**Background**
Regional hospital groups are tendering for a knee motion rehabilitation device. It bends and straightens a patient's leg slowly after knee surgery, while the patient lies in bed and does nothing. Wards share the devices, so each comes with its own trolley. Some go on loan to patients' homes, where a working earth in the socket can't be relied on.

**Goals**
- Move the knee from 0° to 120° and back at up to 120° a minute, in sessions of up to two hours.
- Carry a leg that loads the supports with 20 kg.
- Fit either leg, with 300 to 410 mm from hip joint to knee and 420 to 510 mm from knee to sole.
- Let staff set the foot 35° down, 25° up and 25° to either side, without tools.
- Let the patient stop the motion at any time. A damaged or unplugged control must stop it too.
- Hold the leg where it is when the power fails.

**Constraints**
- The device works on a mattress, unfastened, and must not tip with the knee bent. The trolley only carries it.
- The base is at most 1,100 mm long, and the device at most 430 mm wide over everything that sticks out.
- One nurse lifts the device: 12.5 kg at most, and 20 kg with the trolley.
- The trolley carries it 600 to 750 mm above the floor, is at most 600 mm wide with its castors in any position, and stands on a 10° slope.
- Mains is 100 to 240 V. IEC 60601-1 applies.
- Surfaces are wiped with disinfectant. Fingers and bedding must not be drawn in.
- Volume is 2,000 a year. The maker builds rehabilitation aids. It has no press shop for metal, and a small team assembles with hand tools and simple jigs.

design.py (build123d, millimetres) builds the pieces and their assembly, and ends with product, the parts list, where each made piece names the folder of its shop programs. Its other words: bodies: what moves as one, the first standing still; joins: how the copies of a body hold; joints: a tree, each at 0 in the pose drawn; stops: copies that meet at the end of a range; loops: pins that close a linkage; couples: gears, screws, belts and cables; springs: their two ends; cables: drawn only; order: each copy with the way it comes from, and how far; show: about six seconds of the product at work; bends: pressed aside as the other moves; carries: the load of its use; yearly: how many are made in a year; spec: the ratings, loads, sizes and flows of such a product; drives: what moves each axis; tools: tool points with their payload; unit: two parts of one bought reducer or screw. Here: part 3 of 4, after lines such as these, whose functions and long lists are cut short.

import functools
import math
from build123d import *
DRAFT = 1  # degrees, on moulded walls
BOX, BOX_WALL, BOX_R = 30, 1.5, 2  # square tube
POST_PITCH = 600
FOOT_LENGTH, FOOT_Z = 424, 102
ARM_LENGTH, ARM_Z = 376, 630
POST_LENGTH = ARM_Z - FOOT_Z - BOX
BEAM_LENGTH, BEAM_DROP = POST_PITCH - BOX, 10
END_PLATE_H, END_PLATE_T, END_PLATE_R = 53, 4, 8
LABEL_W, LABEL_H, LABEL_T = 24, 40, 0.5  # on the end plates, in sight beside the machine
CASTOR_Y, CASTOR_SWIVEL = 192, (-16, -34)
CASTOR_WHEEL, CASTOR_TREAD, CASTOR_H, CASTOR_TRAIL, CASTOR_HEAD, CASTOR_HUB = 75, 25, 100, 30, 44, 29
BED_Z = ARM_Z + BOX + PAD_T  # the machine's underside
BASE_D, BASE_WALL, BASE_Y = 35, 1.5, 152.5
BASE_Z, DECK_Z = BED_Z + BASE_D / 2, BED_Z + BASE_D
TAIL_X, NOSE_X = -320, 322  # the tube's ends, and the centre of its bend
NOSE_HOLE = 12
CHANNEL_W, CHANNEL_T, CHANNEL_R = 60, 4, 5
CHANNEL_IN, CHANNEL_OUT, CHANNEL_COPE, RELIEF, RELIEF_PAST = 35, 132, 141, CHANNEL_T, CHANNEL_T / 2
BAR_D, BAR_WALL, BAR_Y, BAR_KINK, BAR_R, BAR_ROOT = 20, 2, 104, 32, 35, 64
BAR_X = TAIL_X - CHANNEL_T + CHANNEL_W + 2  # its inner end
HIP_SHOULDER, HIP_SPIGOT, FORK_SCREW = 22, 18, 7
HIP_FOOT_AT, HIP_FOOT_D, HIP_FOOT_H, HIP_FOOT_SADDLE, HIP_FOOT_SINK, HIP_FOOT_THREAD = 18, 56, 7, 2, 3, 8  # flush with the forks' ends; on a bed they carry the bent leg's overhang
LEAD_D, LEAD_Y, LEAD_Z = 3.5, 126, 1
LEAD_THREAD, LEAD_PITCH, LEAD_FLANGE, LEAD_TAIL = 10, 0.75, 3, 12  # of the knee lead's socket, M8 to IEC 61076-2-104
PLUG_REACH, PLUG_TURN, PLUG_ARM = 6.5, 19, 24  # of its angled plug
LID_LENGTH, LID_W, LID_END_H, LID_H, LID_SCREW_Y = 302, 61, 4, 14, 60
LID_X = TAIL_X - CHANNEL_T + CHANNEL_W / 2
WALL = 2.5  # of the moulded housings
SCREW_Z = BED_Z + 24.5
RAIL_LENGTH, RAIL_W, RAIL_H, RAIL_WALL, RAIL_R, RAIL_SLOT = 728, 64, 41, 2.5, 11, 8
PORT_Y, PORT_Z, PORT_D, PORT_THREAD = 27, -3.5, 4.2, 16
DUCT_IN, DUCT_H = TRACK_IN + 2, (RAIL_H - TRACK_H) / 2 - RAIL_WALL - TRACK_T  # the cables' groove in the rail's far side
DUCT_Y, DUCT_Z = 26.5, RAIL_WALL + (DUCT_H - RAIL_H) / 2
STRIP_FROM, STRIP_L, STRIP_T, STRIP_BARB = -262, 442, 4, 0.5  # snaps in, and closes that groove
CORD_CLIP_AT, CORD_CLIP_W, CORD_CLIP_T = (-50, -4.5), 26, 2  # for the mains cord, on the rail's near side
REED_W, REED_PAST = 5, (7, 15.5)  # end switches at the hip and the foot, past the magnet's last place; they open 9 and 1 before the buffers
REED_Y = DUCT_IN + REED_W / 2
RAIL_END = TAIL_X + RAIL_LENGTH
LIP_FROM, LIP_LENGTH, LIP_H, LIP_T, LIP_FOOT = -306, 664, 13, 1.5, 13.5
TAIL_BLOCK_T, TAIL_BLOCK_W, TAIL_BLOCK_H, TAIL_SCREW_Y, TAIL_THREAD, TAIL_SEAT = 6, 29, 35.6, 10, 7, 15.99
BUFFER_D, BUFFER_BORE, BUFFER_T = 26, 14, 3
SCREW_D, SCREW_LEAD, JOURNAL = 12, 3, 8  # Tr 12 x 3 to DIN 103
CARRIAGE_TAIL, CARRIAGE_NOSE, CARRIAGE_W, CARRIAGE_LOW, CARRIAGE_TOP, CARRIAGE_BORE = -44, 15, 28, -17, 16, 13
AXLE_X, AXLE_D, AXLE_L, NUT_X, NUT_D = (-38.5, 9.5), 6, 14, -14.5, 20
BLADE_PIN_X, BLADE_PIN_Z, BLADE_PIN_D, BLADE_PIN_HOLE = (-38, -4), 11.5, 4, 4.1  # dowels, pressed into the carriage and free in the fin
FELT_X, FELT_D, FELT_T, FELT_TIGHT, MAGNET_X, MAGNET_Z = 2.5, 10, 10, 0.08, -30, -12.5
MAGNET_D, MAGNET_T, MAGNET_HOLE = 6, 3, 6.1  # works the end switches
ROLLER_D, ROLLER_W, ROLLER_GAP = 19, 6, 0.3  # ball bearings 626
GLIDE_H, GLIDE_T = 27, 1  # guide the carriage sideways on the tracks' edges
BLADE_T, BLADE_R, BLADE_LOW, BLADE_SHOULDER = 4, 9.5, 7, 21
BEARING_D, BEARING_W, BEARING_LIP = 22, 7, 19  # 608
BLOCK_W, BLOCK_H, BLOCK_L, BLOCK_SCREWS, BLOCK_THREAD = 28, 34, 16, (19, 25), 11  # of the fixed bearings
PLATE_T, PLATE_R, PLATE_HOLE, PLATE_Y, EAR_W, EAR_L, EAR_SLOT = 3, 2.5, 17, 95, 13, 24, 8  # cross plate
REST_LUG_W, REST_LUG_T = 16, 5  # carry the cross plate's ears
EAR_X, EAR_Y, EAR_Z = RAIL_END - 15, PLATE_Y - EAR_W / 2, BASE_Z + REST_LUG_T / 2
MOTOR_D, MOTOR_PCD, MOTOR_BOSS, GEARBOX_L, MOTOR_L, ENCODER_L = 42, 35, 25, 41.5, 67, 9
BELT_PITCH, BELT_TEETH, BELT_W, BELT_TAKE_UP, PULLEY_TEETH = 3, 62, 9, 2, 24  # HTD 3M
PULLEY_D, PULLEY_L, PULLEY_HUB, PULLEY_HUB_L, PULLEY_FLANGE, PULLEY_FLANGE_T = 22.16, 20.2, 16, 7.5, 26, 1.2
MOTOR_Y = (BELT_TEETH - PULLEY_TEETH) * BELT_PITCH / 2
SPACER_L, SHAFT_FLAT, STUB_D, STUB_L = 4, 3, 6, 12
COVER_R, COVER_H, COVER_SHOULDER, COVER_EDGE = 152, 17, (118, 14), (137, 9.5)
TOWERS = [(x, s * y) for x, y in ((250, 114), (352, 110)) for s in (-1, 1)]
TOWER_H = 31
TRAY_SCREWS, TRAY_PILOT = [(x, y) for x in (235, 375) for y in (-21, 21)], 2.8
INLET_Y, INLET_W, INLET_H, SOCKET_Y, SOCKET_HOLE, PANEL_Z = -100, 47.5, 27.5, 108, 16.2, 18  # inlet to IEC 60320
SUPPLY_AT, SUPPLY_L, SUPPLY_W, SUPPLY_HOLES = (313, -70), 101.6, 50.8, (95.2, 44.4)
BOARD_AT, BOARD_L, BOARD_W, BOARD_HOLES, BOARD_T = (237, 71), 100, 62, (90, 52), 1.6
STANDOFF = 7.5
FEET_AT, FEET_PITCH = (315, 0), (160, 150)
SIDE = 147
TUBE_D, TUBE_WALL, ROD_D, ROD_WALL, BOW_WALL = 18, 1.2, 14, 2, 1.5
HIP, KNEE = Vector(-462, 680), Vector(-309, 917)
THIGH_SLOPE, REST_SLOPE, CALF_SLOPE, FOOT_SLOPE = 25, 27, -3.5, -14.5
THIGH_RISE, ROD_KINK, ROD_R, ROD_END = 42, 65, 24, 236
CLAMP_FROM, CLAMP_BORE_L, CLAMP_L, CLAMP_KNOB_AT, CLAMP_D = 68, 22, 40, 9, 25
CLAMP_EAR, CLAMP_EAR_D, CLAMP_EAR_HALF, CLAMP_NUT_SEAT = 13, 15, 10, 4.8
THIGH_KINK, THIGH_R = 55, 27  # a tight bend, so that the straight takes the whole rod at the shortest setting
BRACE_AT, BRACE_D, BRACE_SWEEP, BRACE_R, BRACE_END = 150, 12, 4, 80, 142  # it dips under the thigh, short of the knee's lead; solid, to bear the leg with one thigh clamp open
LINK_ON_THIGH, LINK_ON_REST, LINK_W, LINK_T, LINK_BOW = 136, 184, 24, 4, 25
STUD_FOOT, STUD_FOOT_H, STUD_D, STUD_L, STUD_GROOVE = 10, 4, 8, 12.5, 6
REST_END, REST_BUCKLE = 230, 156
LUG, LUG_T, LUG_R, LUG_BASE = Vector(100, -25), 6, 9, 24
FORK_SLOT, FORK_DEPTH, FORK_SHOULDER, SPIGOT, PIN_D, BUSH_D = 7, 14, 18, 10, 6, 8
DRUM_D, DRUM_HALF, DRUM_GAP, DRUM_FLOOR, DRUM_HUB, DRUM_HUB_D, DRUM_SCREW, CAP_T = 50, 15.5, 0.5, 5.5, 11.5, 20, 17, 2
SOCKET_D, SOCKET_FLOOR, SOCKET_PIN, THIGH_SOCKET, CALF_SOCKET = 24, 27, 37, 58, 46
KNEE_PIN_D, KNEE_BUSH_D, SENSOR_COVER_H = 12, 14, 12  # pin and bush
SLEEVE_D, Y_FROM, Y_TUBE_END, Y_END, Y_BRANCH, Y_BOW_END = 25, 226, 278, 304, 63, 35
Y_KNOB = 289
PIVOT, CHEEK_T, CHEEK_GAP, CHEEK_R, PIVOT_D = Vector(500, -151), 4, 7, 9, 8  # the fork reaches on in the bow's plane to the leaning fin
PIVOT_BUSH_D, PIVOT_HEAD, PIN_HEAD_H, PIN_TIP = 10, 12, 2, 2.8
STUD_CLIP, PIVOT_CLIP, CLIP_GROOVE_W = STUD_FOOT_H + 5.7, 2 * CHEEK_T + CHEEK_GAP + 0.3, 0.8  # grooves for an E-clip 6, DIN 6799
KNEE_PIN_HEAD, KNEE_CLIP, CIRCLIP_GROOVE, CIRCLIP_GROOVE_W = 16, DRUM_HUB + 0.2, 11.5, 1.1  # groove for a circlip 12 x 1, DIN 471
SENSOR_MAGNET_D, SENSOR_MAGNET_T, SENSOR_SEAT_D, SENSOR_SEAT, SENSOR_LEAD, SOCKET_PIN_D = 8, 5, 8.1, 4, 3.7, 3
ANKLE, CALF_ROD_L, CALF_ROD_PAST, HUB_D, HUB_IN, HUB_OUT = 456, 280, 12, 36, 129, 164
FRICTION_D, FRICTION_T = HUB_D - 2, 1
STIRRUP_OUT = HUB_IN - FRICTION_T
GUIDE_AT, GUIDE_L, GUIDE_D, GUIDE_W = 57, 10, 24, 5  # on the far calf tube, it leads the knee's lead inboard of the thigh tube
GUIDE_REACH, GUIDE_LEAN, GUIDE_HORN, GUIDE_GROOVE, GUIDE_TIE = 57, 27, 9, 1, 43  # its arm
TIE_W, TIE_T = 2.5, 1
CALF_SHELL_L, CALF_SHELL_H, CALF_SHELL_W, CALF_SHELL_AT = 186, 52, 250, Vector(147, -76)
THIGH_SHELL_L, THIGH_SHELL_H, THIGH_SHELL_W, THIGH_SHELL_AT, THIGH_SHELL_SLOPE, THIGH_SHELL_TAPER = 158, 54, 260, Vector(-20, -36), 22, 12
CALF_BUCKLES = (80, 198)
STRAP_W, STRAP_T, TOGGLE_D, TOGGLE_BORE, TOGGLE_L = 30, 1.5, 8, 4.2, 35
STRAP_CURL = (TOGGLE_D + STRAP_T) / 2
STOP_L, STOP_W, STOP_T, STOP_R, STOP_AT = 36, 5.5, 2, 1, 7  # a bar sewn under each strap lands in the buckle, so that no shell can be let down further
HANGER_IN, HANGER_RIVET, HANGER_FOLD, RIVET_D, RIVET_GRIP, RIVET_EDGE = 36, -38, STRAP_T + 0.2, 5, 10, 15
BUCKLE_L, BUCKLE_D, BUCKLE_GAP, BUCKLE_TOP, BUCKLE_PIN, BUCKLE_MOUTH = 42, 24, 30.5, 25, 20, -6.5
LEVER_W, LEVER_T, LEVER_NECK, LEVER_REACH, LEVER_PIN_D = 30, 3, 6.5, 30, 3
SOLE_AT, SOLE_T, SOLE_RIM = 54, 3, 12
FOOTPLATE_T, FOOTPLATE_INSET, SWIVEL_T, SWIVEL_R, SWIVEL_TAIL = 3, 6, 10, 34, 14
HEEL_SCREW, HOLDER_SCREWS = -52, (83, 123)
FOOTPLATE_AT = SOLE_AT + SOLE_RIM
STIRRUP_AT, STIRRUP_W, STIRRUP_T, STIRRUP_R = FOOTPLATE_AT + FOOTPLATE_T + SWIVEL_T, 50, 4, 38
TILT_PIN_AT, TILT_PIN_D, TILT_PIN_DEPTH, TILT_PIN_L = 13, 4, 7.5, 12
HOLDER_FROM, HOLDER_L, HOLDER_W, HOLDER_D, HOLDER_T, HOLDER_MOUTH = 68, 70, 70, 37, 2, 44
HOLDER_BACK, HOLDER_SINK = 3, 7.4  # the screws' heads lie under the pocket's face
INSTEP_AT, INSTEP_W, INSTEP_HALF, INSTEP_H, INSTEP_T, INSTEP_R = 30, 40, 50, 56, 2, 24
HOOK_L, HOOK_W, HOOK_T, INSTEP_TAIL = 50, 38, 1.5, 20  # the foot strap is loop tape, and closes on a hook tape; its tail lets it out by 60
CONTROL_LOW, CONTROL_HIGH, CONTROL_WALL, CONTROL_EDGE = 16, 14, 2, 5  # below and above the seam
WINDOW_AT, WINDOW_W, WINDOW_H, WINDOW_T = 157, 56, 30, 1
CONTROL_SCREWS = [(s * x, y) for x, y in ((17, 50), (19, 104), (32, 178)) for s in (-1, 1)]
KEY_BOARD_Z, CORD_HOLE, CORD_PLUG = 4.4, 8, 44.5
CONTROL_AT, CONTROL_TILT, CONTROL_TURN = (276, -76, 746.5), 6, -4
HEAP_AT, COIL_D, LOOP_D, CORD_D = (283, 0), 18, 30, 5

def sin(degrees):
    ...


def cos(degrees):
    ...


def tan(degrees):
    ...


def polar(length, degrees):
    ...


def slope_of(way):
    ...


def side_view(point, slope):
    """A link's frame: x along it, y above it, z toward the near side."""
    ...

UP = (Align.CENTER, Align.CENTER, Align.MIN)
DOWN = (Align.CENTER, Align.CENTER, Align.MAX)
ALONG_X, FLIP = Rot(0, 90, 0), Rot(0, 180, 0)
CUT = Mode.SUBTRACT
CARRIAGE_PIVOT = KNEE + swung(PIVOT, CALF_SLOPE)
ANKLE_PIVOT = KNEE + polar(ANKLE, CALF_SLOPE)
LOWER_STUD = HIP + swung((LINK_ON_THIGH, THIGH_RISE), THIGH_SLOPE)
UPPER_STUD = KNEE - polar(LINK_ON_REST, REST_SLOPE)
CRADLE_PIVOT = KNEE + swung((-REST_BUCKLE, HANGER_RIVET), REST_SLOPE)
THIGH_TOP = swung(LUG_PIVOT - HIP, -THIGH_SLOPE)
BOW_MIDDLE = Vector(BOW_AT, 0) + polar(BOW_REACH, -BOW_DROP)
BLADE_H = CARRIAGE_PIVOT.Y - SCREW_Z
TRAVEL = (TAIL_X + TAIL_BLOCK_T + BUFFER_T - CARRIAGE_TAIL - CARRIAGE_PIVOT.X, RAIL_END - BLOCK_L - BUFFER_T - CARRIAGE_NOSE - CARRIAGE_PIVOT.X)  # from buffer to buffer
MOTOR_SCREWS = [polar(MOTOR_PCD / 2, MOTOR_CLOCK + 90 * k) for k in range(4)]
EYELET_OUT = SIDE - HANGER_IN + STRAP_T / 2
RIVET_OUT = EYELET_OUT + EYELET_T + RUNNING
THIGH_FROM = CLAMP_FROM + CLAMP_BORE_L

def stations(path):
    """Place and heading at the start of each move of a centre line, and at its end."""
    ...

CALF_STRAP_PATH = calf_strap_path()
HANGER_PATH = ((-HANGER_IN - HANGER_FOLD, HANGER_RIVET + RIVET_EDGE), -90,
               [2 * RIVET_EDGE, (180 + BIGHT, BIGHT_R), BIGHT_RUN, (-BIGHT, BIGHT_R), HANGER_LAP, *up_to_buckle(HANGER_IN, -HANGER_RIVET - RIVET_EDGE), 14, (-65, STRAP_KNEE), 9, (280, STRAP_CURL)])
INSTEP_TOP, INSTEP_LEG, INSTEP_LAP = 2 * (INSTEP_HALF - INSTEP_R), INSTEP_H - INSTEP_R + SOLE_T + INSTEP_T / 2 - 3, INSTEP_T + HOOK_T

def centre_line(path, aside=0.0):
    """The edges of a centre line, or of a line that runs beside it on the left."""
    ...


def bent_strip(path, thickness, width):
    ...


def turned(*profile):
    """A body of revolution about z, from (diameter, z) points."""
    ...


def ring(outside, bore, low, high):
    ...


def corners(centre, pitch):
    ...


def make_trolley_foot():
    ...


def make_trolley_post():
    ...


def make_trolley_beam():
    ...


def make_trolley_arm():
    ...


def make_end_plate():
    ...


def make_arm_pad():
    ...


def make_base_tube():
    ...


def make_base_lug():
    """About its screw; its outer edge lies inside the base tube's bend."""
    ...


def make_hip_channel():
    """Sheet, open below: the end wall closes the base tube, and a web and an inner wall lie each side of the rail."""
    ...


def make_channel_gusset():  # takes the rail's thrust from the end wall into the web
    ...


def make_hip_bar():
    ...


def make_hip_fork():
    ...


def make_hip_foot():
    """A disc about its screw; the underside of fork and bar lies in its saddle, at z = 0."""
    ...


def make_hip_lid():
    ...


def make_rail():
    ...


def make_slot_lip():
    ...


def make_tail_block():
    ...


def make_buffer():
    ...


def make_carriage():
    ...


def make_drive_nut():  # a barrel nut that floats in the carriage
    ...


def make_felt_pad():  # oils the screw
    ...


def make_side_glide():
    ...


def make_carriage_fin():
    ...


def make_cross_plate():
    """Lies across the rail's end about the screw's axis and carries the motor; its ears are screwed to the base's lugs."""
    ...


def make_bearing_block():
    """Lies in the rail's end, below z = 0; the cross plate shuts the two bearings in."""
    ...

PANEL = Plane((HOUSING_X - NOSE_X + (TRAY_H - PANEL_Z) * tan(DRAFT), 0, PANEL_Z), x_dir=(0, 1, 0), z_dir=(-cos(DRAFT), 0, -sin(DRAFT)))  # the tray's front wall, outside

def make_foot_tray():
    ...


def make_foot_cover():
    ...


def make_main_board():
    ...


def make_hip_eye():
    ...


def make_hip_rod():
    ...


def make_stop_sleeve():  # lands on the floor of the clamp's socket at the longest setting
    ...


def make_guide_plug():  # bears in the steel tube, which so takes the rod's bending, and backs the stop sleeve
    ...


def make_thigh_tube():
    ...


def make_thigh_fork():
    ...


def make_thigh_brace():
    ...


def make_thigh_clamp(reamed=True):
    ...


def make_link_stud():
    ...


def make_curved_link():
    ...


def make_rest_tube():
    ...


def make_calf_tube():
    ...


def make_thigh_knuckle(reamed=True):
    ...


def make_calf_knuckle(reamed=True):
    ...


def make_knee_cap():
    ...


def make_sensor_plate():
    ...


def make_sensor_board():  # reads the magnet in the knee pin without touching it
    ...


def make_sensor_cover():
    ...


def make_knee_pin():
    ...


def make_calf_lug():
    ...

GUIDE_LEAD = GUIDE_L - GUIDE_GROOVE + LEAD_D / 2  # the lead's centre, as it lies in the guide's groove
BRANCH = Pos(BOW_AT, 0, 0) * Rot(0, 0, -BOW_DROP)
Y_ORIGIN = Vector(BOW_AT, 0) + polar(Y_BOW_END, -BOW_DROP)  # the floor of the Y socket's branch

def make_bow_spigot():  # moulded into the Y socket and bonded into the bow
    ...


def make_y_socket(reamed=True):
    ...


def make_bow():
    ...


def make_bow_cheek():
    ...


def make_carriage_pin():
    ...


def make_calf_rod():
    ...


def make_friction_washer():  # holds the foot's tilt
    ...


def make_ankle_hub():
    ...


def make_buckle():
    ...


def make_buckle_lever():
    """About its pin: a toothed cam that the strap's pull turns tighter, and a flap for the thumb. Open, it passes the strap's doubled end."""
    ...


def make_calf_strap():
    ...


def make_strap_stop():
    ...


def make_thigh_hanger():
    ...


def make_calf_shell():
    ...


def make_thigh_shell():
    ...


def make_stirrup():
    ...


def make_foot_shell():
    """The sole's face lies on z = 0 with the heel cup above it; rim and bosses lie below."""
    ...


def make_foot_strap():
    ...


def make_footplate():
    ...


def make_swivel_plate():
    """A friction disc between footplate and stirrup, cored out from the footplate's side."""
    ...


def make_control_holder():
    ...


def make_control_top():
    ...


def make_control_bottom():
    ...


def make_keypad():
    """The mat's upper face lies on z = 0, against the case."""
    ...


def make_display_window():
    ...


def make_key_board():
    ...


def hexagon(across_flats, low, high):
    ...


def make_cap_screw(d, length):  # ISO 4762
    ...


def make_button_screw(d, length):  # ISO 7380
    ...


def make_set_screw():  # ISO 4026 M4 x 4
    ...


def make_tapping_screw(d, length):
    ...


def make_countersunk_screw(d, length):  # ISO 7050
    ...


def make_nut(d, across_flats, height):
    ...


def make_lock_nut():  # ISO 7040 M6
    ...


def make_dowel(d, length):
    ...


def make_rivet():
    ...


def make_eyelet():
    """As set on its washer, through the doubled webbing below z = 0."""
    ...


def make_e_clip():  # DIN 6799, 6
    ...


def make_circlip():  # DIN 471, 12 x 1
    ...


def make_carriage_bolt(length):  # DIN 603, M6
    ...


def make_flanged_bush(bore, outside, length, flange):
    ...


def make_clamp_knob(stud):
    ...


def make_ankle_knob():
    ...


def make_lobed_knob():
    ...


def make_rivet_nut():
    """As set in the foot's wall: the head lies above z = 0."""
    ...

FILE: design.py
def make_square_plug():
    inside = BOX - 2 * BOX_WALL
    with BuildPart() as plug:
        with BuildSketch():
            RectangleRounded(BOX, BOX, BOX_R)
        extrude(amount=3)
        fillet(plug.faces().sort_by(Axis.Z)[-1].edges(), 1.2)
        Box(inside - 2.4, inside - 2.4, 11, align=DOWN)
        with BuildSketch(*[Plane.XY.offset(z) for z in (-3, -6, -9)]):
            RectangleRounded(inside, inside, 1)
        extrude(amount=-0.9)
        Box(inside - 5.6, inside - 5.6, 11, align=DOWN, mode=CUT)
    return plug.part


def make_round_plug(d, wall, head):
    bore = d - 2 * wall
    ribs = [p for z in (-2, -5, -8) for p in ((bore - 1.6, z), (bore + 0.08, z), (bore + 0.08, z - 0.8), (bore - 1.6, z - 1.6))]
    return turned((0, head), (d - head, head), (d, head / 2), (d, 0), (bore - 1.6, 0), *ribs, (bore - 2, -11), (bore - 4.4, -11), (bore - 4.4, 0), (0, 0))


def make_nose_plug():
    return turned((0, 3), (4, 2.9), (4, 2), (5, 2), (5, 2.9), (9, 2.6), (15.5, 1), (15.5, 0), (NOSE_HOLE, 0), (NOSE_HOLE, -2.9), (NOSE_HOLE + 0.7, -2.9), (NOSE_HOLE - 0.6, -7), (NOSE_HOLE - 2.4, -7), (NOSE_HOLE - 2.4, 0), (0, 0))


def make_lead_socket():
    floor = LEAD_FLANGE - PLUG_REACH - 0.5
    return turned((0, -LEAD_TAIL), (LEAD_THREAD, -LEAD_TAIL), (LEAD_THREAD, 0), (13, 0), (13, LEAD_FLANGE), (8, LEAD_FLANGE), (8, floor), (5.4, floor), (5.4, 2.5), (0, 2.5))


def make_lead_plug():
    """It goes into its socket toward -z, and the lead leaves along x."""
    with BuildPart() as plug:
        add(turned((5.6, 0), (8, 0), (8, PLUG_REACH), (10, PLUG_REACH), (10, 11), (12.5, 11), (12.5, PLUG_TURN + 4), (9, PLUG_TURN + 6), (0, PLUG_TURN + 6), (0, 7), (5.6, 7)))
        with Locations(Pos(0, 0, PLUG_TURN) * ALONG_X):
            add(turned((0, 0), (11, 0), (11, 14), (7, PLUG_ARM), (0, PLUG_ARM)))
    return plug.part


def make_cable_tie(cord):
    """Drawn tight on a lead behind a wall, where it takes the pull."""
    with BuildPart() as tie:
        add(ring(cord + 2, cord, 1.1, 3.6))
        with Locations((0, cord / 2 + 0.1)):
            Box(5, 3.6, 4.7, align=(Align.CENTER, Align.MIN, Align.MIN))
    return tie.part


def make_guide_tie():
    """Drawn tight round the guide's arm and the lead on it."""
    half = GUIDE_W / 2 + GUIDE_L * tan(DRAFT)
    with BuildPart() as tie:
        with BuildSketch(Plane.YZ):
            for more, mode in ((TIE_T, Mode.ADD), (0, CUT)):
                with Locations((0, TIE_T - more)):
                    RectangleRounded(2 * (half + more), GUIDE_LEAD + LEAD_D / 2 - TIE_T + 2 * more, more + 0.1, align=(Align.CENTER, Align.MIN), mode=mode)
        extrude(amount=TIE_W / 2, both=True)
        with Locations((0, half, GUIDE_L / 2)):
            Box(4.7, 3.6, 5, align=(Align.CENTER, Align.MIN, Align.CENTER))
    return tie.part


def make_duct_strip():
    edge, leg = DUCT_H / 2, 0.8
    half = [(0, edge), (1.5 - STRIP_T, edge), (1.5 - STRIP_T, edge + STRIP_BARB), (-STRIP_T, edge - 0.2), (-STRIP_T, edge - leg), (-leg, edge - leg)]
    with BuildPart() as strip:
        with BuildSketch(Plane.YZ):
            Polygon(*half, *[(y, -z) for y, z in half[::-1]], align=None)
        extrude(amount=STRIP_L)
    return strip.part


def make_cord_clip():
    """Its pad lies on y = 0, and its springy hook opens toward x."""
    hook = ((3 - CORD_CLIP_W / 2, 1), 90, [4, (-105, 4), 13, (50, 3), 2])
    with BuildPart() as clip:
        with BuildSketch(Plane.ZX):
            RectangleRounded(CORD_CLIP_W, CORD_CLIP_W, 2)
        extrude(amount=CORD_CLIP_T)
        add(bent_strip(hook, 1.4, CORD_CLIP_W / 2))
    return clip.part


def make_hook_tape():
    with BuildPart() as tape:
        Box(HOOK_L, HOOK_T, HOOK_W)
    return tape.part


def make_warning_label():
    with BuildPart() as label:
        with BuildSketch():
            RectangleRounded(LABEL_W, LABEL_H, 2)
        extrude(amount=LABEL_T)
    return label.part


def make_cord_sleeve():
    return turned((CORD_D, 16), (CORD_D + 2, 16), (CORD_HOLE + 3, 0), (CORD_HOLE, 0), (CORD_HOLE, -2.3), (CORD_HOLE + 3, -2.3), (CORD_HOLE + 3, -4.3), (CORD_D, -4.3))


def make_rubber_foot():
    return turned((0, 0), (20, 0), (16.8, -3), (0, -3))


def make_castor_head():
    return turned((0, 25), (8, 25), (10, 24), (10, 0), (CASTOR_HEAD - 5, 0), (CASTOR_HEAD, -2.5), (CASTOR_HEAD, -5), (12, -5), (12, -7.9), (17, -7.9), (17, -9.9), (0, -9.9))


CASTOR_AXLE = Pos(CASTOR_TRAIL, 0, CASTOR_WHEEL / 2 - CASTOR_H) * Rot(90, 0, 0)


def make_castor_fork():
    top, axle, sheet = -5.2, CASTOR_WHEEL / 2 - CASTOR_H, 2.5
    with BuildPart() as fork:
        with BuildSketch(Plane.XY.offset(top)):
            Circle(CASTOR_HEAD / 2)
            Circle(6.1, mode=CUT)
        extrude(amount=-sheet)
        add(ring(CASTOR_HEAD, CASTOR_HEAD - 2 * sheet, top - 8, top))
        with BuildSketch(*[Plane.XZ.offset(s * (CASTOR_HUB + sheet) / 2) for s in (-1, 1)]):
            Polygon((-16, top - 3), (-14, -30), (CASTOR_TRAIL - 7, axle - 7), (CASTOR_TRAIL + 10, axle), (CASTOR_TRAIL + 6, -20), (14, top - 3), align=None)
            with Locations((CASTOR_TRAIL, axle)):
                Circle(10.2)
        extrude(amount=sheet / 2, both=True)
        with BuildSketch(Plane.XZ):  # the brake pedal, released
            Polygon((19, -9), (19, -12), (46, -20), (64, -26), (79, -24), (79, -21), (65, -22), (48, -15), align=None)
            with Locations((68, -21.9), (72, -21.6), (76, -21.3)):
                Circle(1.1)
        extrude(amount=CASTOR_HUB / 2, both=True)
        with BuildSketch(Plane.XZ):  # the rib pressed into the pedal
            SlotCenterPoint((37, -13.5), (44, -15), 4)
        extrude(amount=CASTOR_HUB / 6, both=True)
        with Locations(Pos(22, 0, -19) * Rot(90, 0, 0)):  # the pedal's rivet
            Cylinder(2.5, CASTOR_HUB + 2 * sheet + 2)
        with Locations(CASTOR_AXLE):
            Cylinder(4, CASTOR_HUB)
            add([hexagon(13, s * (CASTOR_HUB / 2 + sheet), s * (CASTOR_HUB / 2 + sheet + 4)) for s in (-1, 1)])
    return fork.part


def make_castor_wheel():
    with BuildPart() as wheel:
        with Locations(CASTOR_AXLE):
            Cylinder(CASTOR_WHEEL / 2, CASTOR_TREAD)
            fillet(wheel.edges().filter_by(GeomType.CIRCLE), 5)
            Cylinder(26, CASTOR_TREAD, mode=CUT)
            Cylinder(26, CASTOR_TREAD - 8)
            Cylinder(23, CASTOR_TREAD - 1)  # thread guards
            add(ring(CASTOR_WHEEL + 1, CASTOR_WHEEL - 1.6, -0.8, 0.8), mode=CUT)
            Cylinder(9, CASTOR_HUB - 0.4)
            Cylinder(4.1, CASTOR_HUB, mode=CUT)
    return wheel.part


SHOULDER_X = RAIL_END - 2 * BEARING_W
SCREW_THREAD = SHOULDER_X - TAIL_X - TAIL_BLOCK_T - 1
PULLEY_AT = 2 * BEARING_W + SPACER_L
STUB_AT = PULLEY_AT + PULLEY_L - 1.5


def make_lead_screw():
    """Its shoulder at the fixed bearings lies on z = 0."""
    end = STUB_AT + STUB_L
    with BuildPart() as screw:
        add(turned((0, end), (STUB_D - 1, end), (STUB_D, end - 0.5), (STUB_D, STUB_AT), (JOURNAL, STUB_AT), (JOURNAL, 0), (SCREW_D, 0), (SCREW_D, -SCREW_THREAD),
                   (JOURNAL, -SCREW_THREAD), (JOURNAL, -SCREW_THREAD - 5.5), (JOURNAL - 1, -SCREW_THREAD - 6), (0, -SCREW_THREAD - 6)))
        with Locations((0, JOURNAL / 2 + SHAFT_FLAT, PULLEY_AT)):
            Box(JOURNAL, JOURNAL, PULLEY_HUB_L, align=UP, mode=CUT)
    return screw.part


def make_pulley():
    depth, width = 1.28, 2  # of a groove
    with BuildPart() as pulley:
        add(ring(PULLEY_HUB, JOURNAL, 0, PULLEY_L))
        add([ring(PULLEY_FLANGE, JOURNAL, z, z + PULLEY_FLANGE_T) for z in (PULLEY_HUB_L, PULLEY_L - PULLEY_FLANGE_T)])
        with BuildSketch(Plane.XY.offset(PULLEY_HUB_L)):
            Circle(PULLEY_D / 2)
            Circle(JOURNAL / 2, mode=CUT)
            with PolarLocations(PULLEY_D / 2, PULLEY_TEETH, 180 / PULLEY_TEETH):
                SlotOverall(2 * depth, width, mode=CUT)
        extrude(amount=PULLEY_L - PULLEY_HUB_L)
        with Locations(*[Pos(0, 0, PULLEY_HUB_L / 2) * Rot(0, 0, turn) * ALONG_X for turn in (0, 90)]):
            Cylinder(4 / 2, PULLEY_HUB, align=UP, mode=CUT)
    return pulley.part


def make_belt():
    back, depth, width = 1.2, 1.15, 1.8
    inside = ((0, PULLEY_D / 2), 0, [MOTOR_Y, (-180, PULLEY_D / 2), MOTOR_Y, (-180, PULLEY_D / 2)])
    counts = 2 * [(BELT_TEETH - PULLEY_TEETH) // 2, PULLEY_TEETH // 2]
    teeth = [Pos(edge @ at) * Rot(0, 0, slope_of(edge % at)) for edge, count in zip(centre_line(inside), counts) for at in [(k + 0.5) / count for k in range(count)]]
    with BuildPart() as belt:
        with BuildSketch():
            with Locations((MOTOR_Y / 2, 0)):
                SlotCenterToCenter(MOTOR_Y, PULLEY_D + 2 * back)
                SlotCenterToCenter(MOTOR_Y, PULLEY_D, mode=CUT)
            with Locations(*teeth):
                SlotOverall(2 * depth, width, rotation=90)
        extrude(amount=BELT_W / 2, both=True)
    return belt.part

def make_gear_motor():
    end = -GEARBOX_L - MOTOR_L
    with BuildPart() as motor:
        add(turned((0, -8), (JOURNAL + 0.2, -8), (JOURNAL + 0.2, 2.5), (MOTOR_BOSS, 2.5), (MOTOR_BOSS, 0), (MOTOR_D, 0), (MOTOR_D, -GEARBOX_L), (MOTOR_D - 1, -GEARBOX_L),
                   (MOTOR_D - 0.2, -GEARBOX_L - 1), (MOTOR_D - 0.2, end + 1), (MOTOR_D - 2, end), (32, end), (32, end - ENCODER_L), (0, end - ENCODER_L)))
        with Locations(*MOTOR_SCREWS):
            Cylinder(4 / 2, 8, align=DOWN, mode=CUT)
    return motor.part


def make_motor_shaft():
    with BuildPart() as shaft:
        add(turned((0, -7.9), (JOURNAL, -7.9), (JOURNAL, 21.6), (JOURNAL - 0.8, 22), (0, 22)))
        with Locations((0, JOURNAL / 2 + SHAFT_FLAT, 5)):
            Box(JOURNAL, JOURNAL, 20, align=UP, mode=CUT)
    return shaft.part


def make_power_supply():
    with BuildPart() as supply:
        with BuildSketch():
            Rectangle(SUPPLY_L, SUPPLY_W)
            with GridLocations(*SUPPLY_HOLES, 2, 2):
                Circle(3.2 / 2, mode=CUT)
        extrude(amount=BOARD_T)
        for x, y, size in ((8, 2, (26, 28, 24)), (-28, -10, (13, 12, 17)), (6, -20, (44, 3, 25)), (-46, 0, (7, 12, 10)), (46, 0, (7, 16, 10))):  # transformer, choke, sink, plugs
            with Locations((x, y, BOARD_T)):
                Box(*size, align=UP)
        for x, y, d, height in ((-18, 11, 18, 24), (32, 9, 10, 18), (32, -9, 10, 18)):  # capacitors
            with Locations((x, y, BOARD_T)):
                Cylinder(d / 2, height, align=UP)
    return supply.part


def make_mains_inlet():  # IEC 60320 C18, with fuse drawer and rocker switch
    with BuildPart() as inlet:
        with BuildSketch():
            RectangleRounded(INLET_W + 4, INLET_H + 3.5, 2)
        extrude(amount=3)
        with BuildSketch():
            RectangleRounded(INLET_W - 0.4, INLET_H - 0.4, 2.3)
        extrude(amount=-24)
        with BuildSketch(Plane.XY.offset(3)):
            Polygon((21.8, -12.3), (21.8, 12.3), (10.2, 12.3), (5.2, 7.3), (5.2, -7.3), (10.2, -12.3), align=None)
        extrude(amount=-16.5, mode=CUT)
        with Locations((15.5, -7, -14), (15.5, 7, -14)):
            Box(4, 2, 15.5, align=UP)
        with BuildSketch(Plane.XY.offset(3)):
            for x, w, h in ((0, 8, 24), (-14, 14, 20)):
                with Locations((x, 0)):
                    Rectangle(w, h)
                    Rectangle(w - 1, h - 1, mode=CUT)
        extrude(amount=-1.5, mode=CUT)
        with Locations(Pos(-14, 0, 2) * Rot(9, 0, 0)):
            Box(12.6, 17.6, 5)
        with Locations((-14, -4, -24), (-14, 4, -24)):
            Box(4.8, 0.8, 16)
        with BuildSketch(Plane.XZ):  # snaps behind the wall
            for s in (-1, 1):
                Polygon((s * (INLET_W / 2 - 0.5), -WALL - 0.1), (s * (INLET_W / 2 + 0.7), -WALL - 0.1), (s * (INLET_W / 2 - 0.5), -WALL - 7), align=None)
        extrude(amount=4, both=True)
    return inlet.part


def make_control_socket():
    return turned((0, -12), (9, -12), (9, -7.5), (16, -7.5), (16, -2.5), (19, -2.5), (19, 0), (16, 0), (16, 11.5), (13.2, 11.5), (13.2, 1), (0, 1))


def make_control_plug():
    return turned((0, 1), (12.9, 1), (12.9, 11.5), (16, 11.5), (16, 5), (19, 5), (19, 15), (17, 15), (17, 30), (11, 40), (0, 40))


def make_reed_switch():
    with BuildPart() as switch:
        Box(20, REED_W, REED_W, align=UP)
    return switch.part


def make_display():
    with BuildPart() as display:
        Box(WINDOW_W + 4, WINDOW_H + 4, 4.6, align=UP)
    return display.part


def coil(d, cord, length, turns):
    pitch = length / turns
    with BuildPart() as rings:
        with BuildSketch(Plane.XZ):
            with Locations(*[((d - cord) / 2, (k + 0.5) * pitch) for k in range(turns)]):
                Circle(cord / 2)
        revolve(axis=Axis.Z)
    return rings.part


def make_coiled_cord():
    start, outer = 50, -60
    with BuildPart() as heap:
        with Locations(*[Pos(start, y, COIL_D / 2) * Rot(0, -90, 0) for y in (outer, outer + 2 * COIL_D)]):
            add(coil(COIL_D, CORD_D, 80, 17))
        with Locations(Pos(-19, 54, LOOP_D / 2) * ALONG_X):
            add(coil(LOOP_D, CORD_D, 38, 8))
            add(ring(LOOP_D - CORD_D + 2, LOOP_D - CORD_D - 2, 1, 37))
        with BuildSketch(Plane((start, outer, COIL_D / 2), z_dir=(-1, 0, 0))):
            Circle(COIL_D / 2 - CORD_D / 2 - 0.5)
        sweep(path=Pos(0, 0, COIL_D / 2) * Wire(centre_line(((start, outer), 180, [82, (-180, COIL_D), 82]))))
    return heap.part


GUIDE = side_view(KNEE, CALF_SLOPE) * Plane((GUIDE_AT, 0, -SIDE), x_dir=(0, -cos(GUIDE_LEAN), sin(GUIDE_LEAN)), z_dir=(-1, 0, 0)).location
KNEE_LEAD_TOP = (GUIDE * Pos(GUIDE_REACH - GUIDE_HORN, 0, GUIDE_LEAD)).position
LEAD_SOCKET = Plane((TAIL_X - CHANNEL_T + CHANNEL_W, LEAD_Y, BASE_Z + LEAD_Z), x_dir=(0, 0, 1), z_dir=(1, 0, 0)).location
LEAD_PLUG = LEAD_SOCKET * Pos(0, 0, LEAD_FLANGE - PLUG_REACH)
KNEE_LEAD_FOOT = (LEAD_PLUG * Pos(0, 0, PLUG_TURN)).position
KNEE_LEAD = Plane(KNEE_LEAD_FOOT, z_dir=KNEE_LEAD_TOP - KNEE_LEAD_FOOT).location


def make_knee_coil():
    """Along z, from its plug at the hip channel straight up to the guide at the knee."""
    mouth = KNEE_LEAD_FOOT + Vector(0, 0, PLUG_ARM)
    low, high, turns = mouth + Vector(0, 0, 12), KNEE_LEAD_TOP + Vector(0, -3, -20), 26
    pitch = (high - low).length / turns
    turn, axis = Edge.make_helix(pitch, pitch, 4.5), Plane(low, z_dir=high - low).location
    helix = [axis * Pos(0, 0, k * pitch) * turn for k in range(turns)]
    tails = [Edge.make_spline([mouth, helix[0] @ 0], [(0, 0, 1), helix[0] % 0]), Edge.make_spline([helix[-1] @ 1, KNEE_LEAD_TOP], [helix[-1] % 1, -Plane(GUIDE).x_dir])]
    edges = [KNEE_LEAD.inverse() * edge for edge in (tails[0], *helix, tails[1])]
    with BuildPart() as lead:
        with BuildSketch(Plane(edges[0] @ 0, z_dir=edges[0] % 0)):
            Circle(LEAD_D / 2)
        sweep(path=Wire(edges))
    return lead.part


# ---------------------------------------------------------------- Places

SIDES = (1, -1)  # near, far
POSTS = (-POST_PITCH / 2, POST_PITCH / 2)
CASTORS = [Pos(x, -s * CASTOR_Y, CASTOR_H) * Rot(0, 0, swivel) for x in POSTS for s, swivel in zip(SIDES, CASTOR_SWIVEL)]
TRAY = Pos(NOSE_X, 0, BED_Z)
SOCKET = TRAY * PANEL.location * Pos(SOCKET_Y, 0, -WALL)
BOARDS_Z = BED_Z + WALL + STANDOFF
RAIL_FLOOR = SCREW_Z - RAIL_H / 2
CARRIAGE = side_view(Vector(CARRIAGE_PIVOT.X, SCREW_Z), 0)
REED_X = [CARRIAGE_PIVOT.X + MAGNET_X + end - s * past for s, end, past in zip(SIDES, TRAVEL, REED_PAST)]
THIGH, REST, CALF, FOOT = side_view(HIP, THIGH_SLOPE), side_view(KNEE, REST_SLOPE), side_view(KNEE, CALF_SLOPE), side_view(ANKLE_PIVOT, FOOT_SLOPE)
CRADLE, LINK = side_view(CRADLE_PIVOT, THIGH_SHELL_SLOPE), side_view(UPPER_STUD, slope_of(LOWER_STUD - UPPER_STUD))
CONTROL = Pos(*CONTROL_AT) * Rot(0, 0, CONTROL_TURN) * Rot(CONTROL_TILT, 0, 0)
HEAP = Pos(*HEAP_AT, DECK_Z + COVER_H - 0.4) * Rot(0, 0, CONTROL_TURN)
ACROSS, LENGTHWISE = Rot(0, -90, 0), Plane.YZ.location
LINK_IN = SIDE + TUBE_D / 2 + STUD_FOOT_H + 0.5


def on_screw(x):
    """A frame on the lead screw's axis: x across, y up, z toward the foot."""
    return Pos(x, 0, SCREW_Z) * LENGTHWISE


def each_side(frame, x=0, y=0, out=SIDE):
    return [frame * Pos(x, y, s * out) for s in SIDES]


def outward(frame, x=0, y=0, out=SIDE):
    """On each side, with z pointing away from the leg."""
    return [frame * Pos(x, y, out), frame * Pos(x, y, -out) * FLIP]


MOTOR = on_screw(RAIL_END) * Pos(MOTOR_Y, 0)
PULLEYS = [on_screw(RAIL_END + SPACER_L) * Pos(y, 0) for y in (0, MOTOR_Y)]
THIGH_HALVES = [at * Rot(0, 0, 180) for at in each_side(REST)]
CALF_HALVES = [at * Rot(180, 0, 0) for at in each_side(CALF)]
CAPS = [at * Pos(0, 0, DRUM_HALF) for at in THIGH_HALVES + CALF_HALVES[:1]]
SENSOR = CALF_HALVES[1] * Rot(0, 0, 180) * Pos(0, 0, DRUM_HALF + CAP_T)
STUDS = outward(THIGH, LINK_ON_THIGH, THIGH_RISE, SIDE + TUBE_D / 2) + outward(REST, -LINK_ON_REST, 0, SIDE + TUBE_D / 2)
BUCKLES = outward(CALF, CALF_BUCKLES[0]) + outward(CALF, CALF_BUCKLES[1]) + outward(REST, -REST_BUCKLE)
TOGGLES = [at * ACROSS * Pos(end + polar(STRAP_CURL, heading + 90)) for at, path in zip(BUCKLES, 4 * [CALF_STRAP_PATH] + 2 * [HANGER_PATH]) for end, heading in stations(path)[-1:]]
CLAMPS = [at * Rot(0, 0, 180) for at in each_side(THIGH, THIGH_FROM, THIGH_RISE)]
ROD_ENDS = [at * ACROSS for at in each_side(THIGH, ROD_END, THIGH_RISE)] + [at * ALONG_X for at in each_side(CALF, ANKLE + CALF_ROD_PAST - CALF_ROD_L)]
CLAMP_KNOBS = outward(CALF, Y_KNOB, CLAMP_EAR) + outward(THIGH, CLAMP_FROM + CLAMP_KNOB_AT, THIGH_RISE - CLAMP_EAR)
ROLLERS = [at for x in AXLE_X for at in outward(CARRIAGE, x, 0, CARRIAGE_W / 2 + GLIDE_T + ROLLER_GAP)]
INSTEP = FOOT * Pos(SOLE_AT, INSTEP_AT, 0) * ACROSS * Rot(90, 0, 0)
CHEEKS = CALF * Pos(PIVOT) * Rot(0, 0, slope_of(BOW_MIDDLE - PIVOT))

if __name__ == "__main__":
    made = functools.cache(lambda maker, *sizes: maker(*sizes))
    assembly = Compound(children=[
        *[Pos(x, 0, FOOT_Z + BOX / 2) * Rot(0, 0, 90) * made(make_trolley_foot) for x in POSTS],  # Trolley foot
        *[Pos(x, 0, ARM_Z - POST_LENGTH / 2) * Rot(0, 0, 180 * (x < 0)) * ACROSS * made(make_trolley_post) for x in POSTS],  # Trolley post
        *[Pos(0, 0, z) * made(make_trolley_beam) for z in (FOOT_Z + BOX / 2, ARM_Z - BOX / 2 - BEAM_DROP)],  # Trolley beam
        *[Pos(x, 0, ARM_Z + BOX / 2) * Rot(0, 0, 90) * made(make_trolley_arm) for x in POSTS],  # Trolley arm
        *[Pos(x, -s * ARM_LENGTH / 2, ARM_Z) * Rot(0, 0, 90 - 90 * s) * Rot(90, 0, 0) * made(make_end_plate) for x in POSTS for s in SIDES],  # End plate
        *[Pos(x, -s * ARM_LENGTH / 2, ARM_Z) * Rot(0, 0, 90 - 90 * s) * Rot(90, 0, 0) * Pos(0, END_PLATE_H / 2, END_PLATE_T) * made(make_warning_label) for x in POSTS for s in SIDES],  # Warning label
        *[Pos(x, 0, ARM_Z + BOX) * made(make_arm_pad) for x in POSTS],  # Arm pad
        *[Pos(x, -s * FOOT_LENGTH / 2, FOOT_Z + BOX / 2) * Rot(90 * s, 0, 0) * made(make_square_plug) for x in POSTS for s in SIDES],  # Square plug
        *[at * Pos(0, 0, FOOT_Z - CASTOR_H) * FLIP * made(make_rivet_nut) for at in CASTORS],  # Rivet nut
        *[at * made(make_castor_head) for at in CASTORS],  # Castor head
        *[at * made(make_castor_fork) for at in CASTORS],  # Castor fork
        *[at * made(make_castor_wheel) for at in CASTORS],  # Castor wheel
        Pos(0, 0, BASE_Z) * make_base_tube(),  # Base tube-1
        *[Pos(EAR_X, -s * EAR_Y, BASE_Z) * Rot(90 + 90 * s, 0, 0) * Pos(0, 0, -REST_LUG_T / 2) * made(make_base_lug) for s in SIDES],  # Base lug
        Pos(TAIL_X - CHANNEL_T, 0, BASE_Z) * make_hip_channel(),  # Hip channel-1
        *[at * Pos(0, 0, -CHANNEL_T / 2) * made(make_channel_gusset) for at in each_side(side_view(Vector(TAIL_X, BED_Z), 0), out=CHANNEL_IN + CHANNEL_T)],  # Channel gusset
        *[Pos(BAR_X, -s * BAR_Y, HIP.Y) * turn * made(make_hip_bar) for s, turn in zip(SIDES, (Rot(0, 0, 180), FLIP))],  # Hip bar
        *[Pos(HIP.X, -s * SIDE, HIP.Y) * ACROSS * made(make_hip_fork) for s in SIDES],  # Hip fork
        *[Pos(HIP.X + HIP_SHOULDER + FORK_SCREW, s * (BAR_D / 2 - SIDE), HIP.Y) * Rot(-90 * s, 0, 0) * made(make_button_screw, 4, 10) for s in SIDES],  # Fork screw
        *[Pos(HIP.X + HIP_FOOT_AT, -s * SIDE, HIP.Y - BAR_D / 2) * made(make_hip_foot) for s in SIDES],  # Hip foot
        *[Pos(HIP.X + HIP_FOOT_AT, -s * SIDE, HIP.Y - BAR_D / 2 - HIP_FOOT_H + HIP_FOOT_SINK) * FLIP * made(make_button_screw, 4, 10) for s in SIDES],  # Foot screw
        *[Pos(BAR_X, -s * BAR_Y, HIP.Y) * ALONG_X * made(make_round_plug, BAR_D, BAR_WALL, 3) for s in SIDES],  # Round plug
        Pos(NOSE_X + BASE_Y + BASE_D / 2, 0, BASE_Z) * ALONG_X * make_nose_plug(),  # Nose plug-1
        Pos(LID_X, 0, DECK_Z) * make_hip_lid(),  # Hip lid-1
        *[Pos(LID_X, -s * LID_SCREW_Y, DECK_Z - CHANNEL_T) * FLIP * made(make_tapping_screw, 3.5, 13) for s in SIDES],  # Lid screw
        LEAD_SOCKET * make_lead_socket(),  # Lead socket-1
        LEAD_PLUG * make_lead_plug(),  # Lead plug-1
        Pos(TAIL_X, 0, SCREW_Z) * make_rail(),  # Rail-1
        *[Pos(LIP_FROM + LIP_LENGTH / 2, 0, SCREW_Z + RAIL_H / 2) * Rot(0, 0, 90 + 90 * s) * made(make_slot_lip) for s in SIDES],  # Slot lip
        *[at * Pos(s * PORT_Y, PORT_Z, 0) * made(make_button_screw, 5, 16) for at in (on_screw(RAIL_END + PLATE_T), on_screw(TAIL_X - CHANNEL_T) * FLIP) for s in SIDES],  # Rail screw
        *[Pos(x, REED_Y, RAIL_FLOOR + RAIL_WALL) * made(make_reed_switch) for x in REED_X],  # Reed switch
        on_screw(TAIL_X) * make_tail_block(),  # Tail block-1
        *[Pos(TAIL_X + TAIL_BLOCK_T / 2, s * TAIL_SCREW_Y, RAIL_FLOOR) * FLIP * made(make_button_screw, 3, 8) for s in SIDES],  # Block screw
        on_screw(TAIL_X + 1) * ring(16, 11, 0, 5),  # Tail bearing outer-1
        on_screw(TAIL_X + 1) * ring(10.6, JOURNAL, 0, 5),  # Tail bearing inner-1
        *[on_screw(x) * made(make_buffer) for x in (TAIL_X + TAIL_BLOCK_T, RAIL_END - BLOCK_L - BUFFER_T)],  # Buffer
        on_screw(RAIL_END) * make_cross_plate(),  # Cross plate-1
        *[Pos(EAR_X, -s * EAR_Y, EAR_Z + PLATE_T) * made(make_cap_screw, 5, 10) for s in SIDES],  # Ear screw
        Pos(STRIP_FROM, RAIL_W / 2, SCREW_Z + DUCT_Z) * make_duct_strip(),  # Duct strip-1
        Pos(CORD_CLIP_AT[0], -RAIL_W / 2, SCREW_Z + CORD_CLIP_AT[1]) * Rot(180, 0, 0) * ALONG_X * make_cord_clip(),  # Cord clip-1
        on_screw(RAIL_END) * make_bearing_block(),  # Bearing block-1
        *[on_screw(RAIL_END + PLATE_T) * Pos(y, z) * made(make_button_screw, 4, 10) for y, z in corners((0, 0), BLOCK_SCREWS)],  # Bearing screw
        *[on_screw(SHOULDER_X + k * BEARING_W) * made(ring, BEARING_D, 13, 0, BEARING_W) for k in (0, 1)],  # Fixed bearing outer
        *[on_screw(SHOULDER_X + k * BEARING_W) * made(ring, 12.5, JOURNAL, 0, BEARING_W) for k in (0, 1)],  # Fixed bearing inner
        on_screw(SHOULDER_X) * make_lead_screw(),  # Lead screw-1
        on_screw(RAIL_END) * ring(12, JOURNAL + 0.1, 0, SPACER_L),  # Spacer-1
        *[at * Rot(0, 0, turn) * made(make_pulley) for at, turn in zip(PULLEYS, (90, 0))],  # Pulley
        *[at * Rot(0, 0, turn) * Pos(seat + 4, 0, PULLEY_HUB_L / 2) * ALONG_X * made(make_set_screw) for s, at in zip(SIDES, PULLEYS) for turn, seat in ((90, SHAFT_FLAT), (90 + 90 * s, JOURNAL / 2))],  # Set screw
        PULLEYS[0] * Pos(0, 0, PULLEY_L) * ring(12, 6.4, 0, 1.6),  # Pulley washer-1
        PULLEYS[0] * Pos(0, 0, PULLEY_L + 1.6) * make_lock_nut(),  # Lock nut-1
        PULLEYS[0] * Pos(0, 0, (PULLEY_HUB_L + PULLEY_L) / 2) * make_belt(),  # Belt-1
        MOTOR * make_gear_motor(),  # Gear motor-1
        MOTOR * make_motor_shaft(),  # Motor shaft-1
        *[MOTOR * Pos(at.X, at.Y, PLATE_T) * made(make_button_screw, 4, 10) for at in MOTOR_SCREWS],  # Motor screw
        Pos(CARRIAGE_PIVOT.X, 0, SCREW_Z) * make_carriage(),  # Carriage-1
        CARRIAGE * Pos(NUT_X, 0, 0) * make_drive_nut(),  # Drive nut-1
        Pos(CARRIAGE_PIVOT.X + FELT_X, 0, SCREW_Z - SCREW_D / 2 - FELT_T) * make_felt_pad(),  # Felt pad-1
        CARRIAGE * Pos(MAGNET_X, MAGNET_Z, -CARRIAGE_W / 2) * ring(MAGNET_D, 0, 0, MAGNET_T),  # Magnet-1
        CARRIAGE * Pos(0, 0, -BLADE_T / 2) * make_carriage_fin(),  # Carriage fin-1
        *[CARRIAGE * Pos(x, BLADE_PIN_Z, -12) * made(make_dowel, BLADE_PIN_D, 24) for x in BLADE_PIN_X],  # Fin pin
        *[at * Pos(0, 0, ROLLER_W - AXLE_L + 0.3) * made(make_dowel, AXLE_D, AXLE_L) for at in ROLLERS],  # Roller axle
        *[at * Pos(0, 0, -GLIDE_T / 2) * made(make_side_glide) for at in each_side(CARRIAGE, out=(CARRIAGE_W + GLIDE_T) / 2)],  # Side glide
        *[at * made(ring, ROLLER_D, 10.7, 0, ROLLER_W) for at in ROLLERS],  # Roller
        *[at * made(ring, 10.2, AXLE_D, 0, ROLLER_W) for at in ROLLERS],  # Roller inner
        CARRIAGE * Pos(0, BLADE_H, 0) * ring(10, PIVOT_D, -3, 3),  # Carriage bush-1
        TRAY * make_foot_tray(),  # Foot tray-1
        Pos(NOSE_X, 0, DECK_Z) * make_foot_cover(),  # Foot cover-1
        *[Pos(x, y, BED_Z) * FLIP * made(make_tapping_screw, 3.5, 9.5) for x, y in TRAY_SCREWS],  # Tray screw
        *[Pos(x, y, BED_Z + TOWER_H - WALL) * FLIP * made(make_tapping_screw, 3.5, 13) for x, y in TOWERS],  # Cover screw
        *[Pos(x, y, BED_Z) * made(make_rubber_foot) for x, y in corners(FEET_AT, FEET_PITCH)],  # Rubber foot
        Pos(*SUPPLY_AT, BOARDS_Z) * make_power_supply(),  # Power supply-1
        Pos(*BOARD_AT, BOARDS_Z) * make_main_board(),  # Main board-1
        *[Pos(x, y, BOARDS_Z + BOARD_T) * made(make_tapping_screw, 2.9, 9.5) for x, y in corners(SUPPLY_AT, SUPPLY_HOLES) + corners(BOARD_AT, BOARD_HOLES)],  # Board screw
        TRAY * PANEL.location * Pos(INLET_Y, 0, 0) * make_mains_inlet(),  # Mains inlet-1
        SOCKET * make_control_socket(),  # Control socket-1
        SOCKET * Pos(0, 0, WALL) * make_nut(16, 18, 2),  # Socket nut-1
        SOCKET * make_control_plug(),  # Control plug-1
        *[at * Rot(0, 0, ROD_KINK + 180) * LENGTHWISE * made(make_hip_eye) for at in each_side(THIGH)],  # Hip eye
        *[at * made(make_hip_rod) for at in each_side(THIGH)],  # Hip rod
        *[at * Pos(0, 0, -BAR_D / 2) * made(make_dowel, PIN_D, BAR_D) for at in each_side(THIGH)],  # Hip pin
        *[at * made(ring, BUSH_D, PIN_D + 0.05, -3, 3) for at in each_side(THIGH) + each_side(CALF, LUG.X, LUG.Y)],  # Pivot bush
        *[at * made(make_guide_plug) for at in ROD_ENDS],  # Guide plug
        *[at * made(make_stop_sleeve) for at in ROD_ENDS],  # Stop sleeve
        *[at * made(make_thigh_tube) for at in each_side(THIGH)],  # Thigh tube
        *[at * Rot(0, 0, THIGH_KINK) * LENGTHWISE * made(make_thigh_fork) for at in each_side(THIGH, THIGH_TOP.X, THIGH_TOP.Y)],  # Thigh fork
        *[at * Pos(0, 0, -TUBE_D / 2) * made(make_dowel, PIN_D, TUBE_D) for at in each_side(CALF, LUG.X, LUG.Y)],  # Lug pin
        THIGH * Pos(BRACE_AT, THIGH_RISE, 0) * ALONG_X * Rot(0, 0, 180) * make_thigh_brace(),  # Thigh brace-1
        *[at * made(make_thigh_clamp) for at in CLAMPS],  # Thigh clamp
        *[at * Pos(0, 0, CLAMP_EAR_HALF) * made(make_clamp_knob, 20) for at in CLAMP_KNOBS[2:]],  # Thigh knob
        *[at * made(make_link_stud) for at in STUDS],  # Link stud
        *[at * Pos(0, 0, -LINK_T / 2) * made(make_curved_link) for at in each_side(LINK, out=LINK_IN + LINK_T / 2)],  # Curved link
        *[at * Pos(0, 0, STUD_FOOT_H + 4.5) * made(make_flanged_bush, 8, 10, 5.5, 15) for at in STUDS],  # Link bush
        *[at * made(make_e_clip) for at in [p * Pos(0, 0, STUD_CLIP + 0.05) for p in STUDS] + [CHEEKS * Pos(0, 0, -CHEEK_GAP / 2 - CHEEK_T - 1.05)]],  # E clip
        *[at * made(make_rest_tube) for at in THIGH_HALVES],  # Rest tube
        *[at * Pos(REST_END, 0, 0) * ALONG_X * made(make_round_plug, TUBE_D, TUBE_WALL, 2) for at in THIGH_HALVES],  # Tube cap
        *[at * made(make_thigh_knuckle) for at in THIGH_HALVES],  # Thigh knuckle
        *[at * made(make_calf_knuckle) for at in CALF_HALVES],  # Calf knuckle
        *[at * Pos(SOCKET_PIN, 0, -SOCKET_D / 2) * made(make_dowel, SOCKET_PIN_D, SOCKET_D) for at in THIGH_HALVES + CALF_HALVES],  # Socket pin
        *[at * Pos(0, 0, DRUM_GAP) * FLIP * made(make_flanged_bush, KNEE_PIN_D, KNEE_BUSH_D, DRUM_HUB + DRUM_GAP, DRUM_HUB_D) for at in CALF_HALVES],  # Knee bush
        *[at * made(make_knee_pin) for at in CALF_HALVES],  # Knee pin
        *[at * Pos(0, 0, KNEE_CLIP + 0.05) * made(make_circlip) for at in CALF_HALVES],  # Circlip
        *[at * made(make_knee_cap) for at in CAPS],  # Knee cap
        *[at * Pos(s * DRUM_SCREW, 0, CAP_T) * made(make_tapping_screw, 2.9, 9.5) for at in CAPS for s in SIDES],  # Cap screw
        CALF_HALVES[1] * Pos(0, 0, DRUM_HALF) * make_sensor_plate(),  # Sensor plate-1
        SENSOR * make_sensor_cover(),  # Sensor cover-1
        *[SENSOR * Pos(s * DRUM_SCREW, 0, SENSOR_COVER_H) * made(make_tapping_screw, 2.9, 22) for s in SIDES],  # Sensor screw
        SENSOR * make_sensor_board(),  # Sensor board-1
        CALF_HALVES[1] * Pos(0, 0, KNEE_CLIP + PIN_TIP - SENSOR_SEAT) * ring(SENSOR_MAGNET_D, 0, 0, SENSOR_MAGNET_T),  # Sensor magnet-1
        *[at * made(make_calf_tube) for at in each_side(CALF)],  # Calf tube
        *[at * Pos(0, 0, -LUG_T / 2) * made(make_calf_lug) for at in each_side(CALF, LUG.X, LUG.Y)],  # Calf lug
        *[at * made(make_y_socket) for at in each_side(CALF, Y_ORIGIN.X, Y_ORIGIN.Y)],  # Y socket
        *[at * ALONG_X * made(make_bow_spigot) for at in each_side(CALF * BRANCH, Y_BOW_END)],  # Bow spigot
        *[at * Pos(0, 0, CLAMP_EAR_HALF) * made(make_clamp_knob, 20) for at in CLAMP_KNOBS[:2]],  # Calf knob
        *[at * FLIP * Pos(0, 0, CLAMP_NUT_SEAT) * made(make_nut, 5, 8, 4.7) for at in CLAMP_KNOBS],  # Clamp nut
        CALF * BRANCH * Rot(90, 0, 0) * make_bow(),  # Bow-1
        *[at * Pos(0, 0, -CHEEK_T / 2) * made(make_bow_cheek) for at in each_side(CHEEKS, out=(CHEEK_GAP + CHEEK_T) / 2)],  # Bow cheek
        CHEEKS * Pos(0, 0, CHEEK_GAP / 2 + CHEEK_T) * FLIP * make_carriage_pin(),  # Carriage pin-1
        *[at * made(make_buckle) for at in BUCKLES],  # Buckle
        *[at * Pos(0, BUCKLE_PIN, 0) * made(make_buckle_lever) for at in BUCKLES],  # Buckle lever
        *[at * Pos(-20, BUCKLE_PIN, 0) * ALONG_X * made(make_dowel, LEVER_PIN_D, 40) for at in BUCKLES],  # Lever pin
        *[at * ACROSS * made(make_calf_strap) for at in BUCKLES[:4]],  # Calf strap
        CALF * Pos(CALF_SHELL_AT) * Rot(-90, 0, 0) * make_calf_shell(),  # Calf shell-1
        *[at * ACROSS * made(make_thigh_hanger) for at in BUCKLES[4:]],  # Thigh hanger
        *[at * ACROSS * Pos(STOP_AT + STOP_W / 2, BUCKLE_D / 2) * Rot(90, 0, 0) * made(make_strap_stop) for at in BUCKLES],  # Strap stop

        *[at * made(ring, TOGGLE_D, TOGGLE_BORE, -TOGGLE_L / 2, TOGGLE_L / 2) for at in TOGGLES],  # Strap toggle
        *[at * made(make_eyelet) for at in outward(CRADLE, out=EYELET_OUT)],  # Hanger eyelet
        *[at * made(make_rivet) for at in outward(CRADLE, out=RIVET_OUT)],  # Hanger rivet
        *[at * made(ring, 10, 5.3, 0, 1) for at in outward(CRADLE, out=RIVET_OUT - RIVET_GRIP)],  # Rivet washer
        CRADLE * Pos(THIGH_SHELL_AT) * Rot(-90, THIGH_SHELL_TAPER, 0) * make_thigh_shell(),  # Thigh shell-1
        *[at * made(make_calf_rod) for at in each_side(CALF, ANKLE)],  # Calf rod
        *[at * Rot(90 - 90 * s, 0, 0) * made(make_ankle_hub) for s, at in zip(SIDES, each_side(CALF, ANKLE))],  # Ankle hub
        *[at * made(make_dowel, TILT_PIN_D, TILT_PIN_L) for at in outward(CALF, ANKLE + TILT_PIN_AT, 0, HUB_IN + TILT_PIN_DEPTH - TILT_PIN_L)],  # Tilt pin
        *[at * Pos(0, 0, -FRICTION_T / 2) * made(make_friction_washer) for at in each_side(CALF, ANKLE, 0, HUB_IN - FRICTION_T / 2)],  # Friction washer
        FOOT * Plane.ZX.location * FLIP * make_stirrup(),  # Stirrup-1
        *[at * FLIP * made(make_carriage_bolt, 55) for at in outward(FOOT, out=STIRRUP_OUT - STIRRUP_T)],  # Ankle bolt
        *[at * made(make_ankle_knob) for at in outward(FOOT, out=HUB_OUT)],  # Ankle knob
        FOOT * Pos(SOLE_AT, 0, 0) * ACROSS * make_foot_shell(),  # Foot shell-1
        INSTEP * make_foot_strap(),  # Foot strap-1
        INSTEP * Pos(0, INSTEP_H + INSTEP_LAP / 2, 0) * make_hook_tape(),  # Hook tape-1
        FOOT * Pos(FOOTPLATE_AT, 0, 0) * ALONG_X * make_footplate(),  # Footplate-1
        FOOT * Pos(FOOTPLATE_AT + FOOTPLATE_T, 0, 0) * ALONG_X * make_swivel_plate(),  # Swivel plate-1
        FOOT * Pos(FOOTPLATE_AT + FOOTPLATE_T, HOLDER_FROM, 0) * Plane.ZX.location * make_control_holder(),  # Control holder-1
        *[FOOT * Pos(FOOTPLATE_AT + FOOTPLATE_T + HOLDER_BACK - HOLDER_SINK / 2 + 3.5, y, 0) * ALONG_X * made(make_countersunk_screw, 3.5, 13) for y in HOLDER_SCREWS],  # Holder screw
        FOOT * Pos(STIRRUP_AT, HEEL_SCREW, 0) * ALONG_X * make_tapping_screw(3.5, 22),  # Heel screw-1
        FOOT * Pos(FOOTPLATE_AT, 0, 0) * ACROSS * make_carriage_bolt(30),  # Swivel bolt-1
        FOOT * Pos(STIRRUP_AT + STIRRUP_T, 0, 0) * ALONG_X * make_lobed_knob(),  # Swivel knob-1
        HEAP * make_coiled_cord(),  # Coiled cord-1
        CONTROL * make_control_top(),  # Control top-1
        CONTROL * make_control_bottom(),  # Control bottom-1
        CONTROL * Pos(0, 0, CONTROL_HIGH - CONTROL_WALL) * make_keypad(),  # Keypad-1
        CONTROL * Pos(0, WINDOW_AT, CONTROL_HIGH - CONTROL_WALL - WINDOW_T) * make_display_window(),  # Display window-1
        CONTROL * Pos(0, 0, KEY_BOARD_Z) * make_key_board(),  # Key board-1
        CONTROL * Pos(0, WINDOW_AT, KEY_BOARD_Z + BOARD_T) * make_display(),  # Display-1
        *[CONTROL * Pos(x, y, KEY_BOARD_Z - CONTROL_WALL) * FLIP * made(make_tapping_screw, 2.9, 9.5) for x, y in CONTROL_SCREWS],  # Control screw
        CONTROL * Rot(90, 0, 0) * make_cord_sleeve(),  # Cord sleeve-1
        KNEE_LEAD * make_knee_coil(),  # Knee lead-1
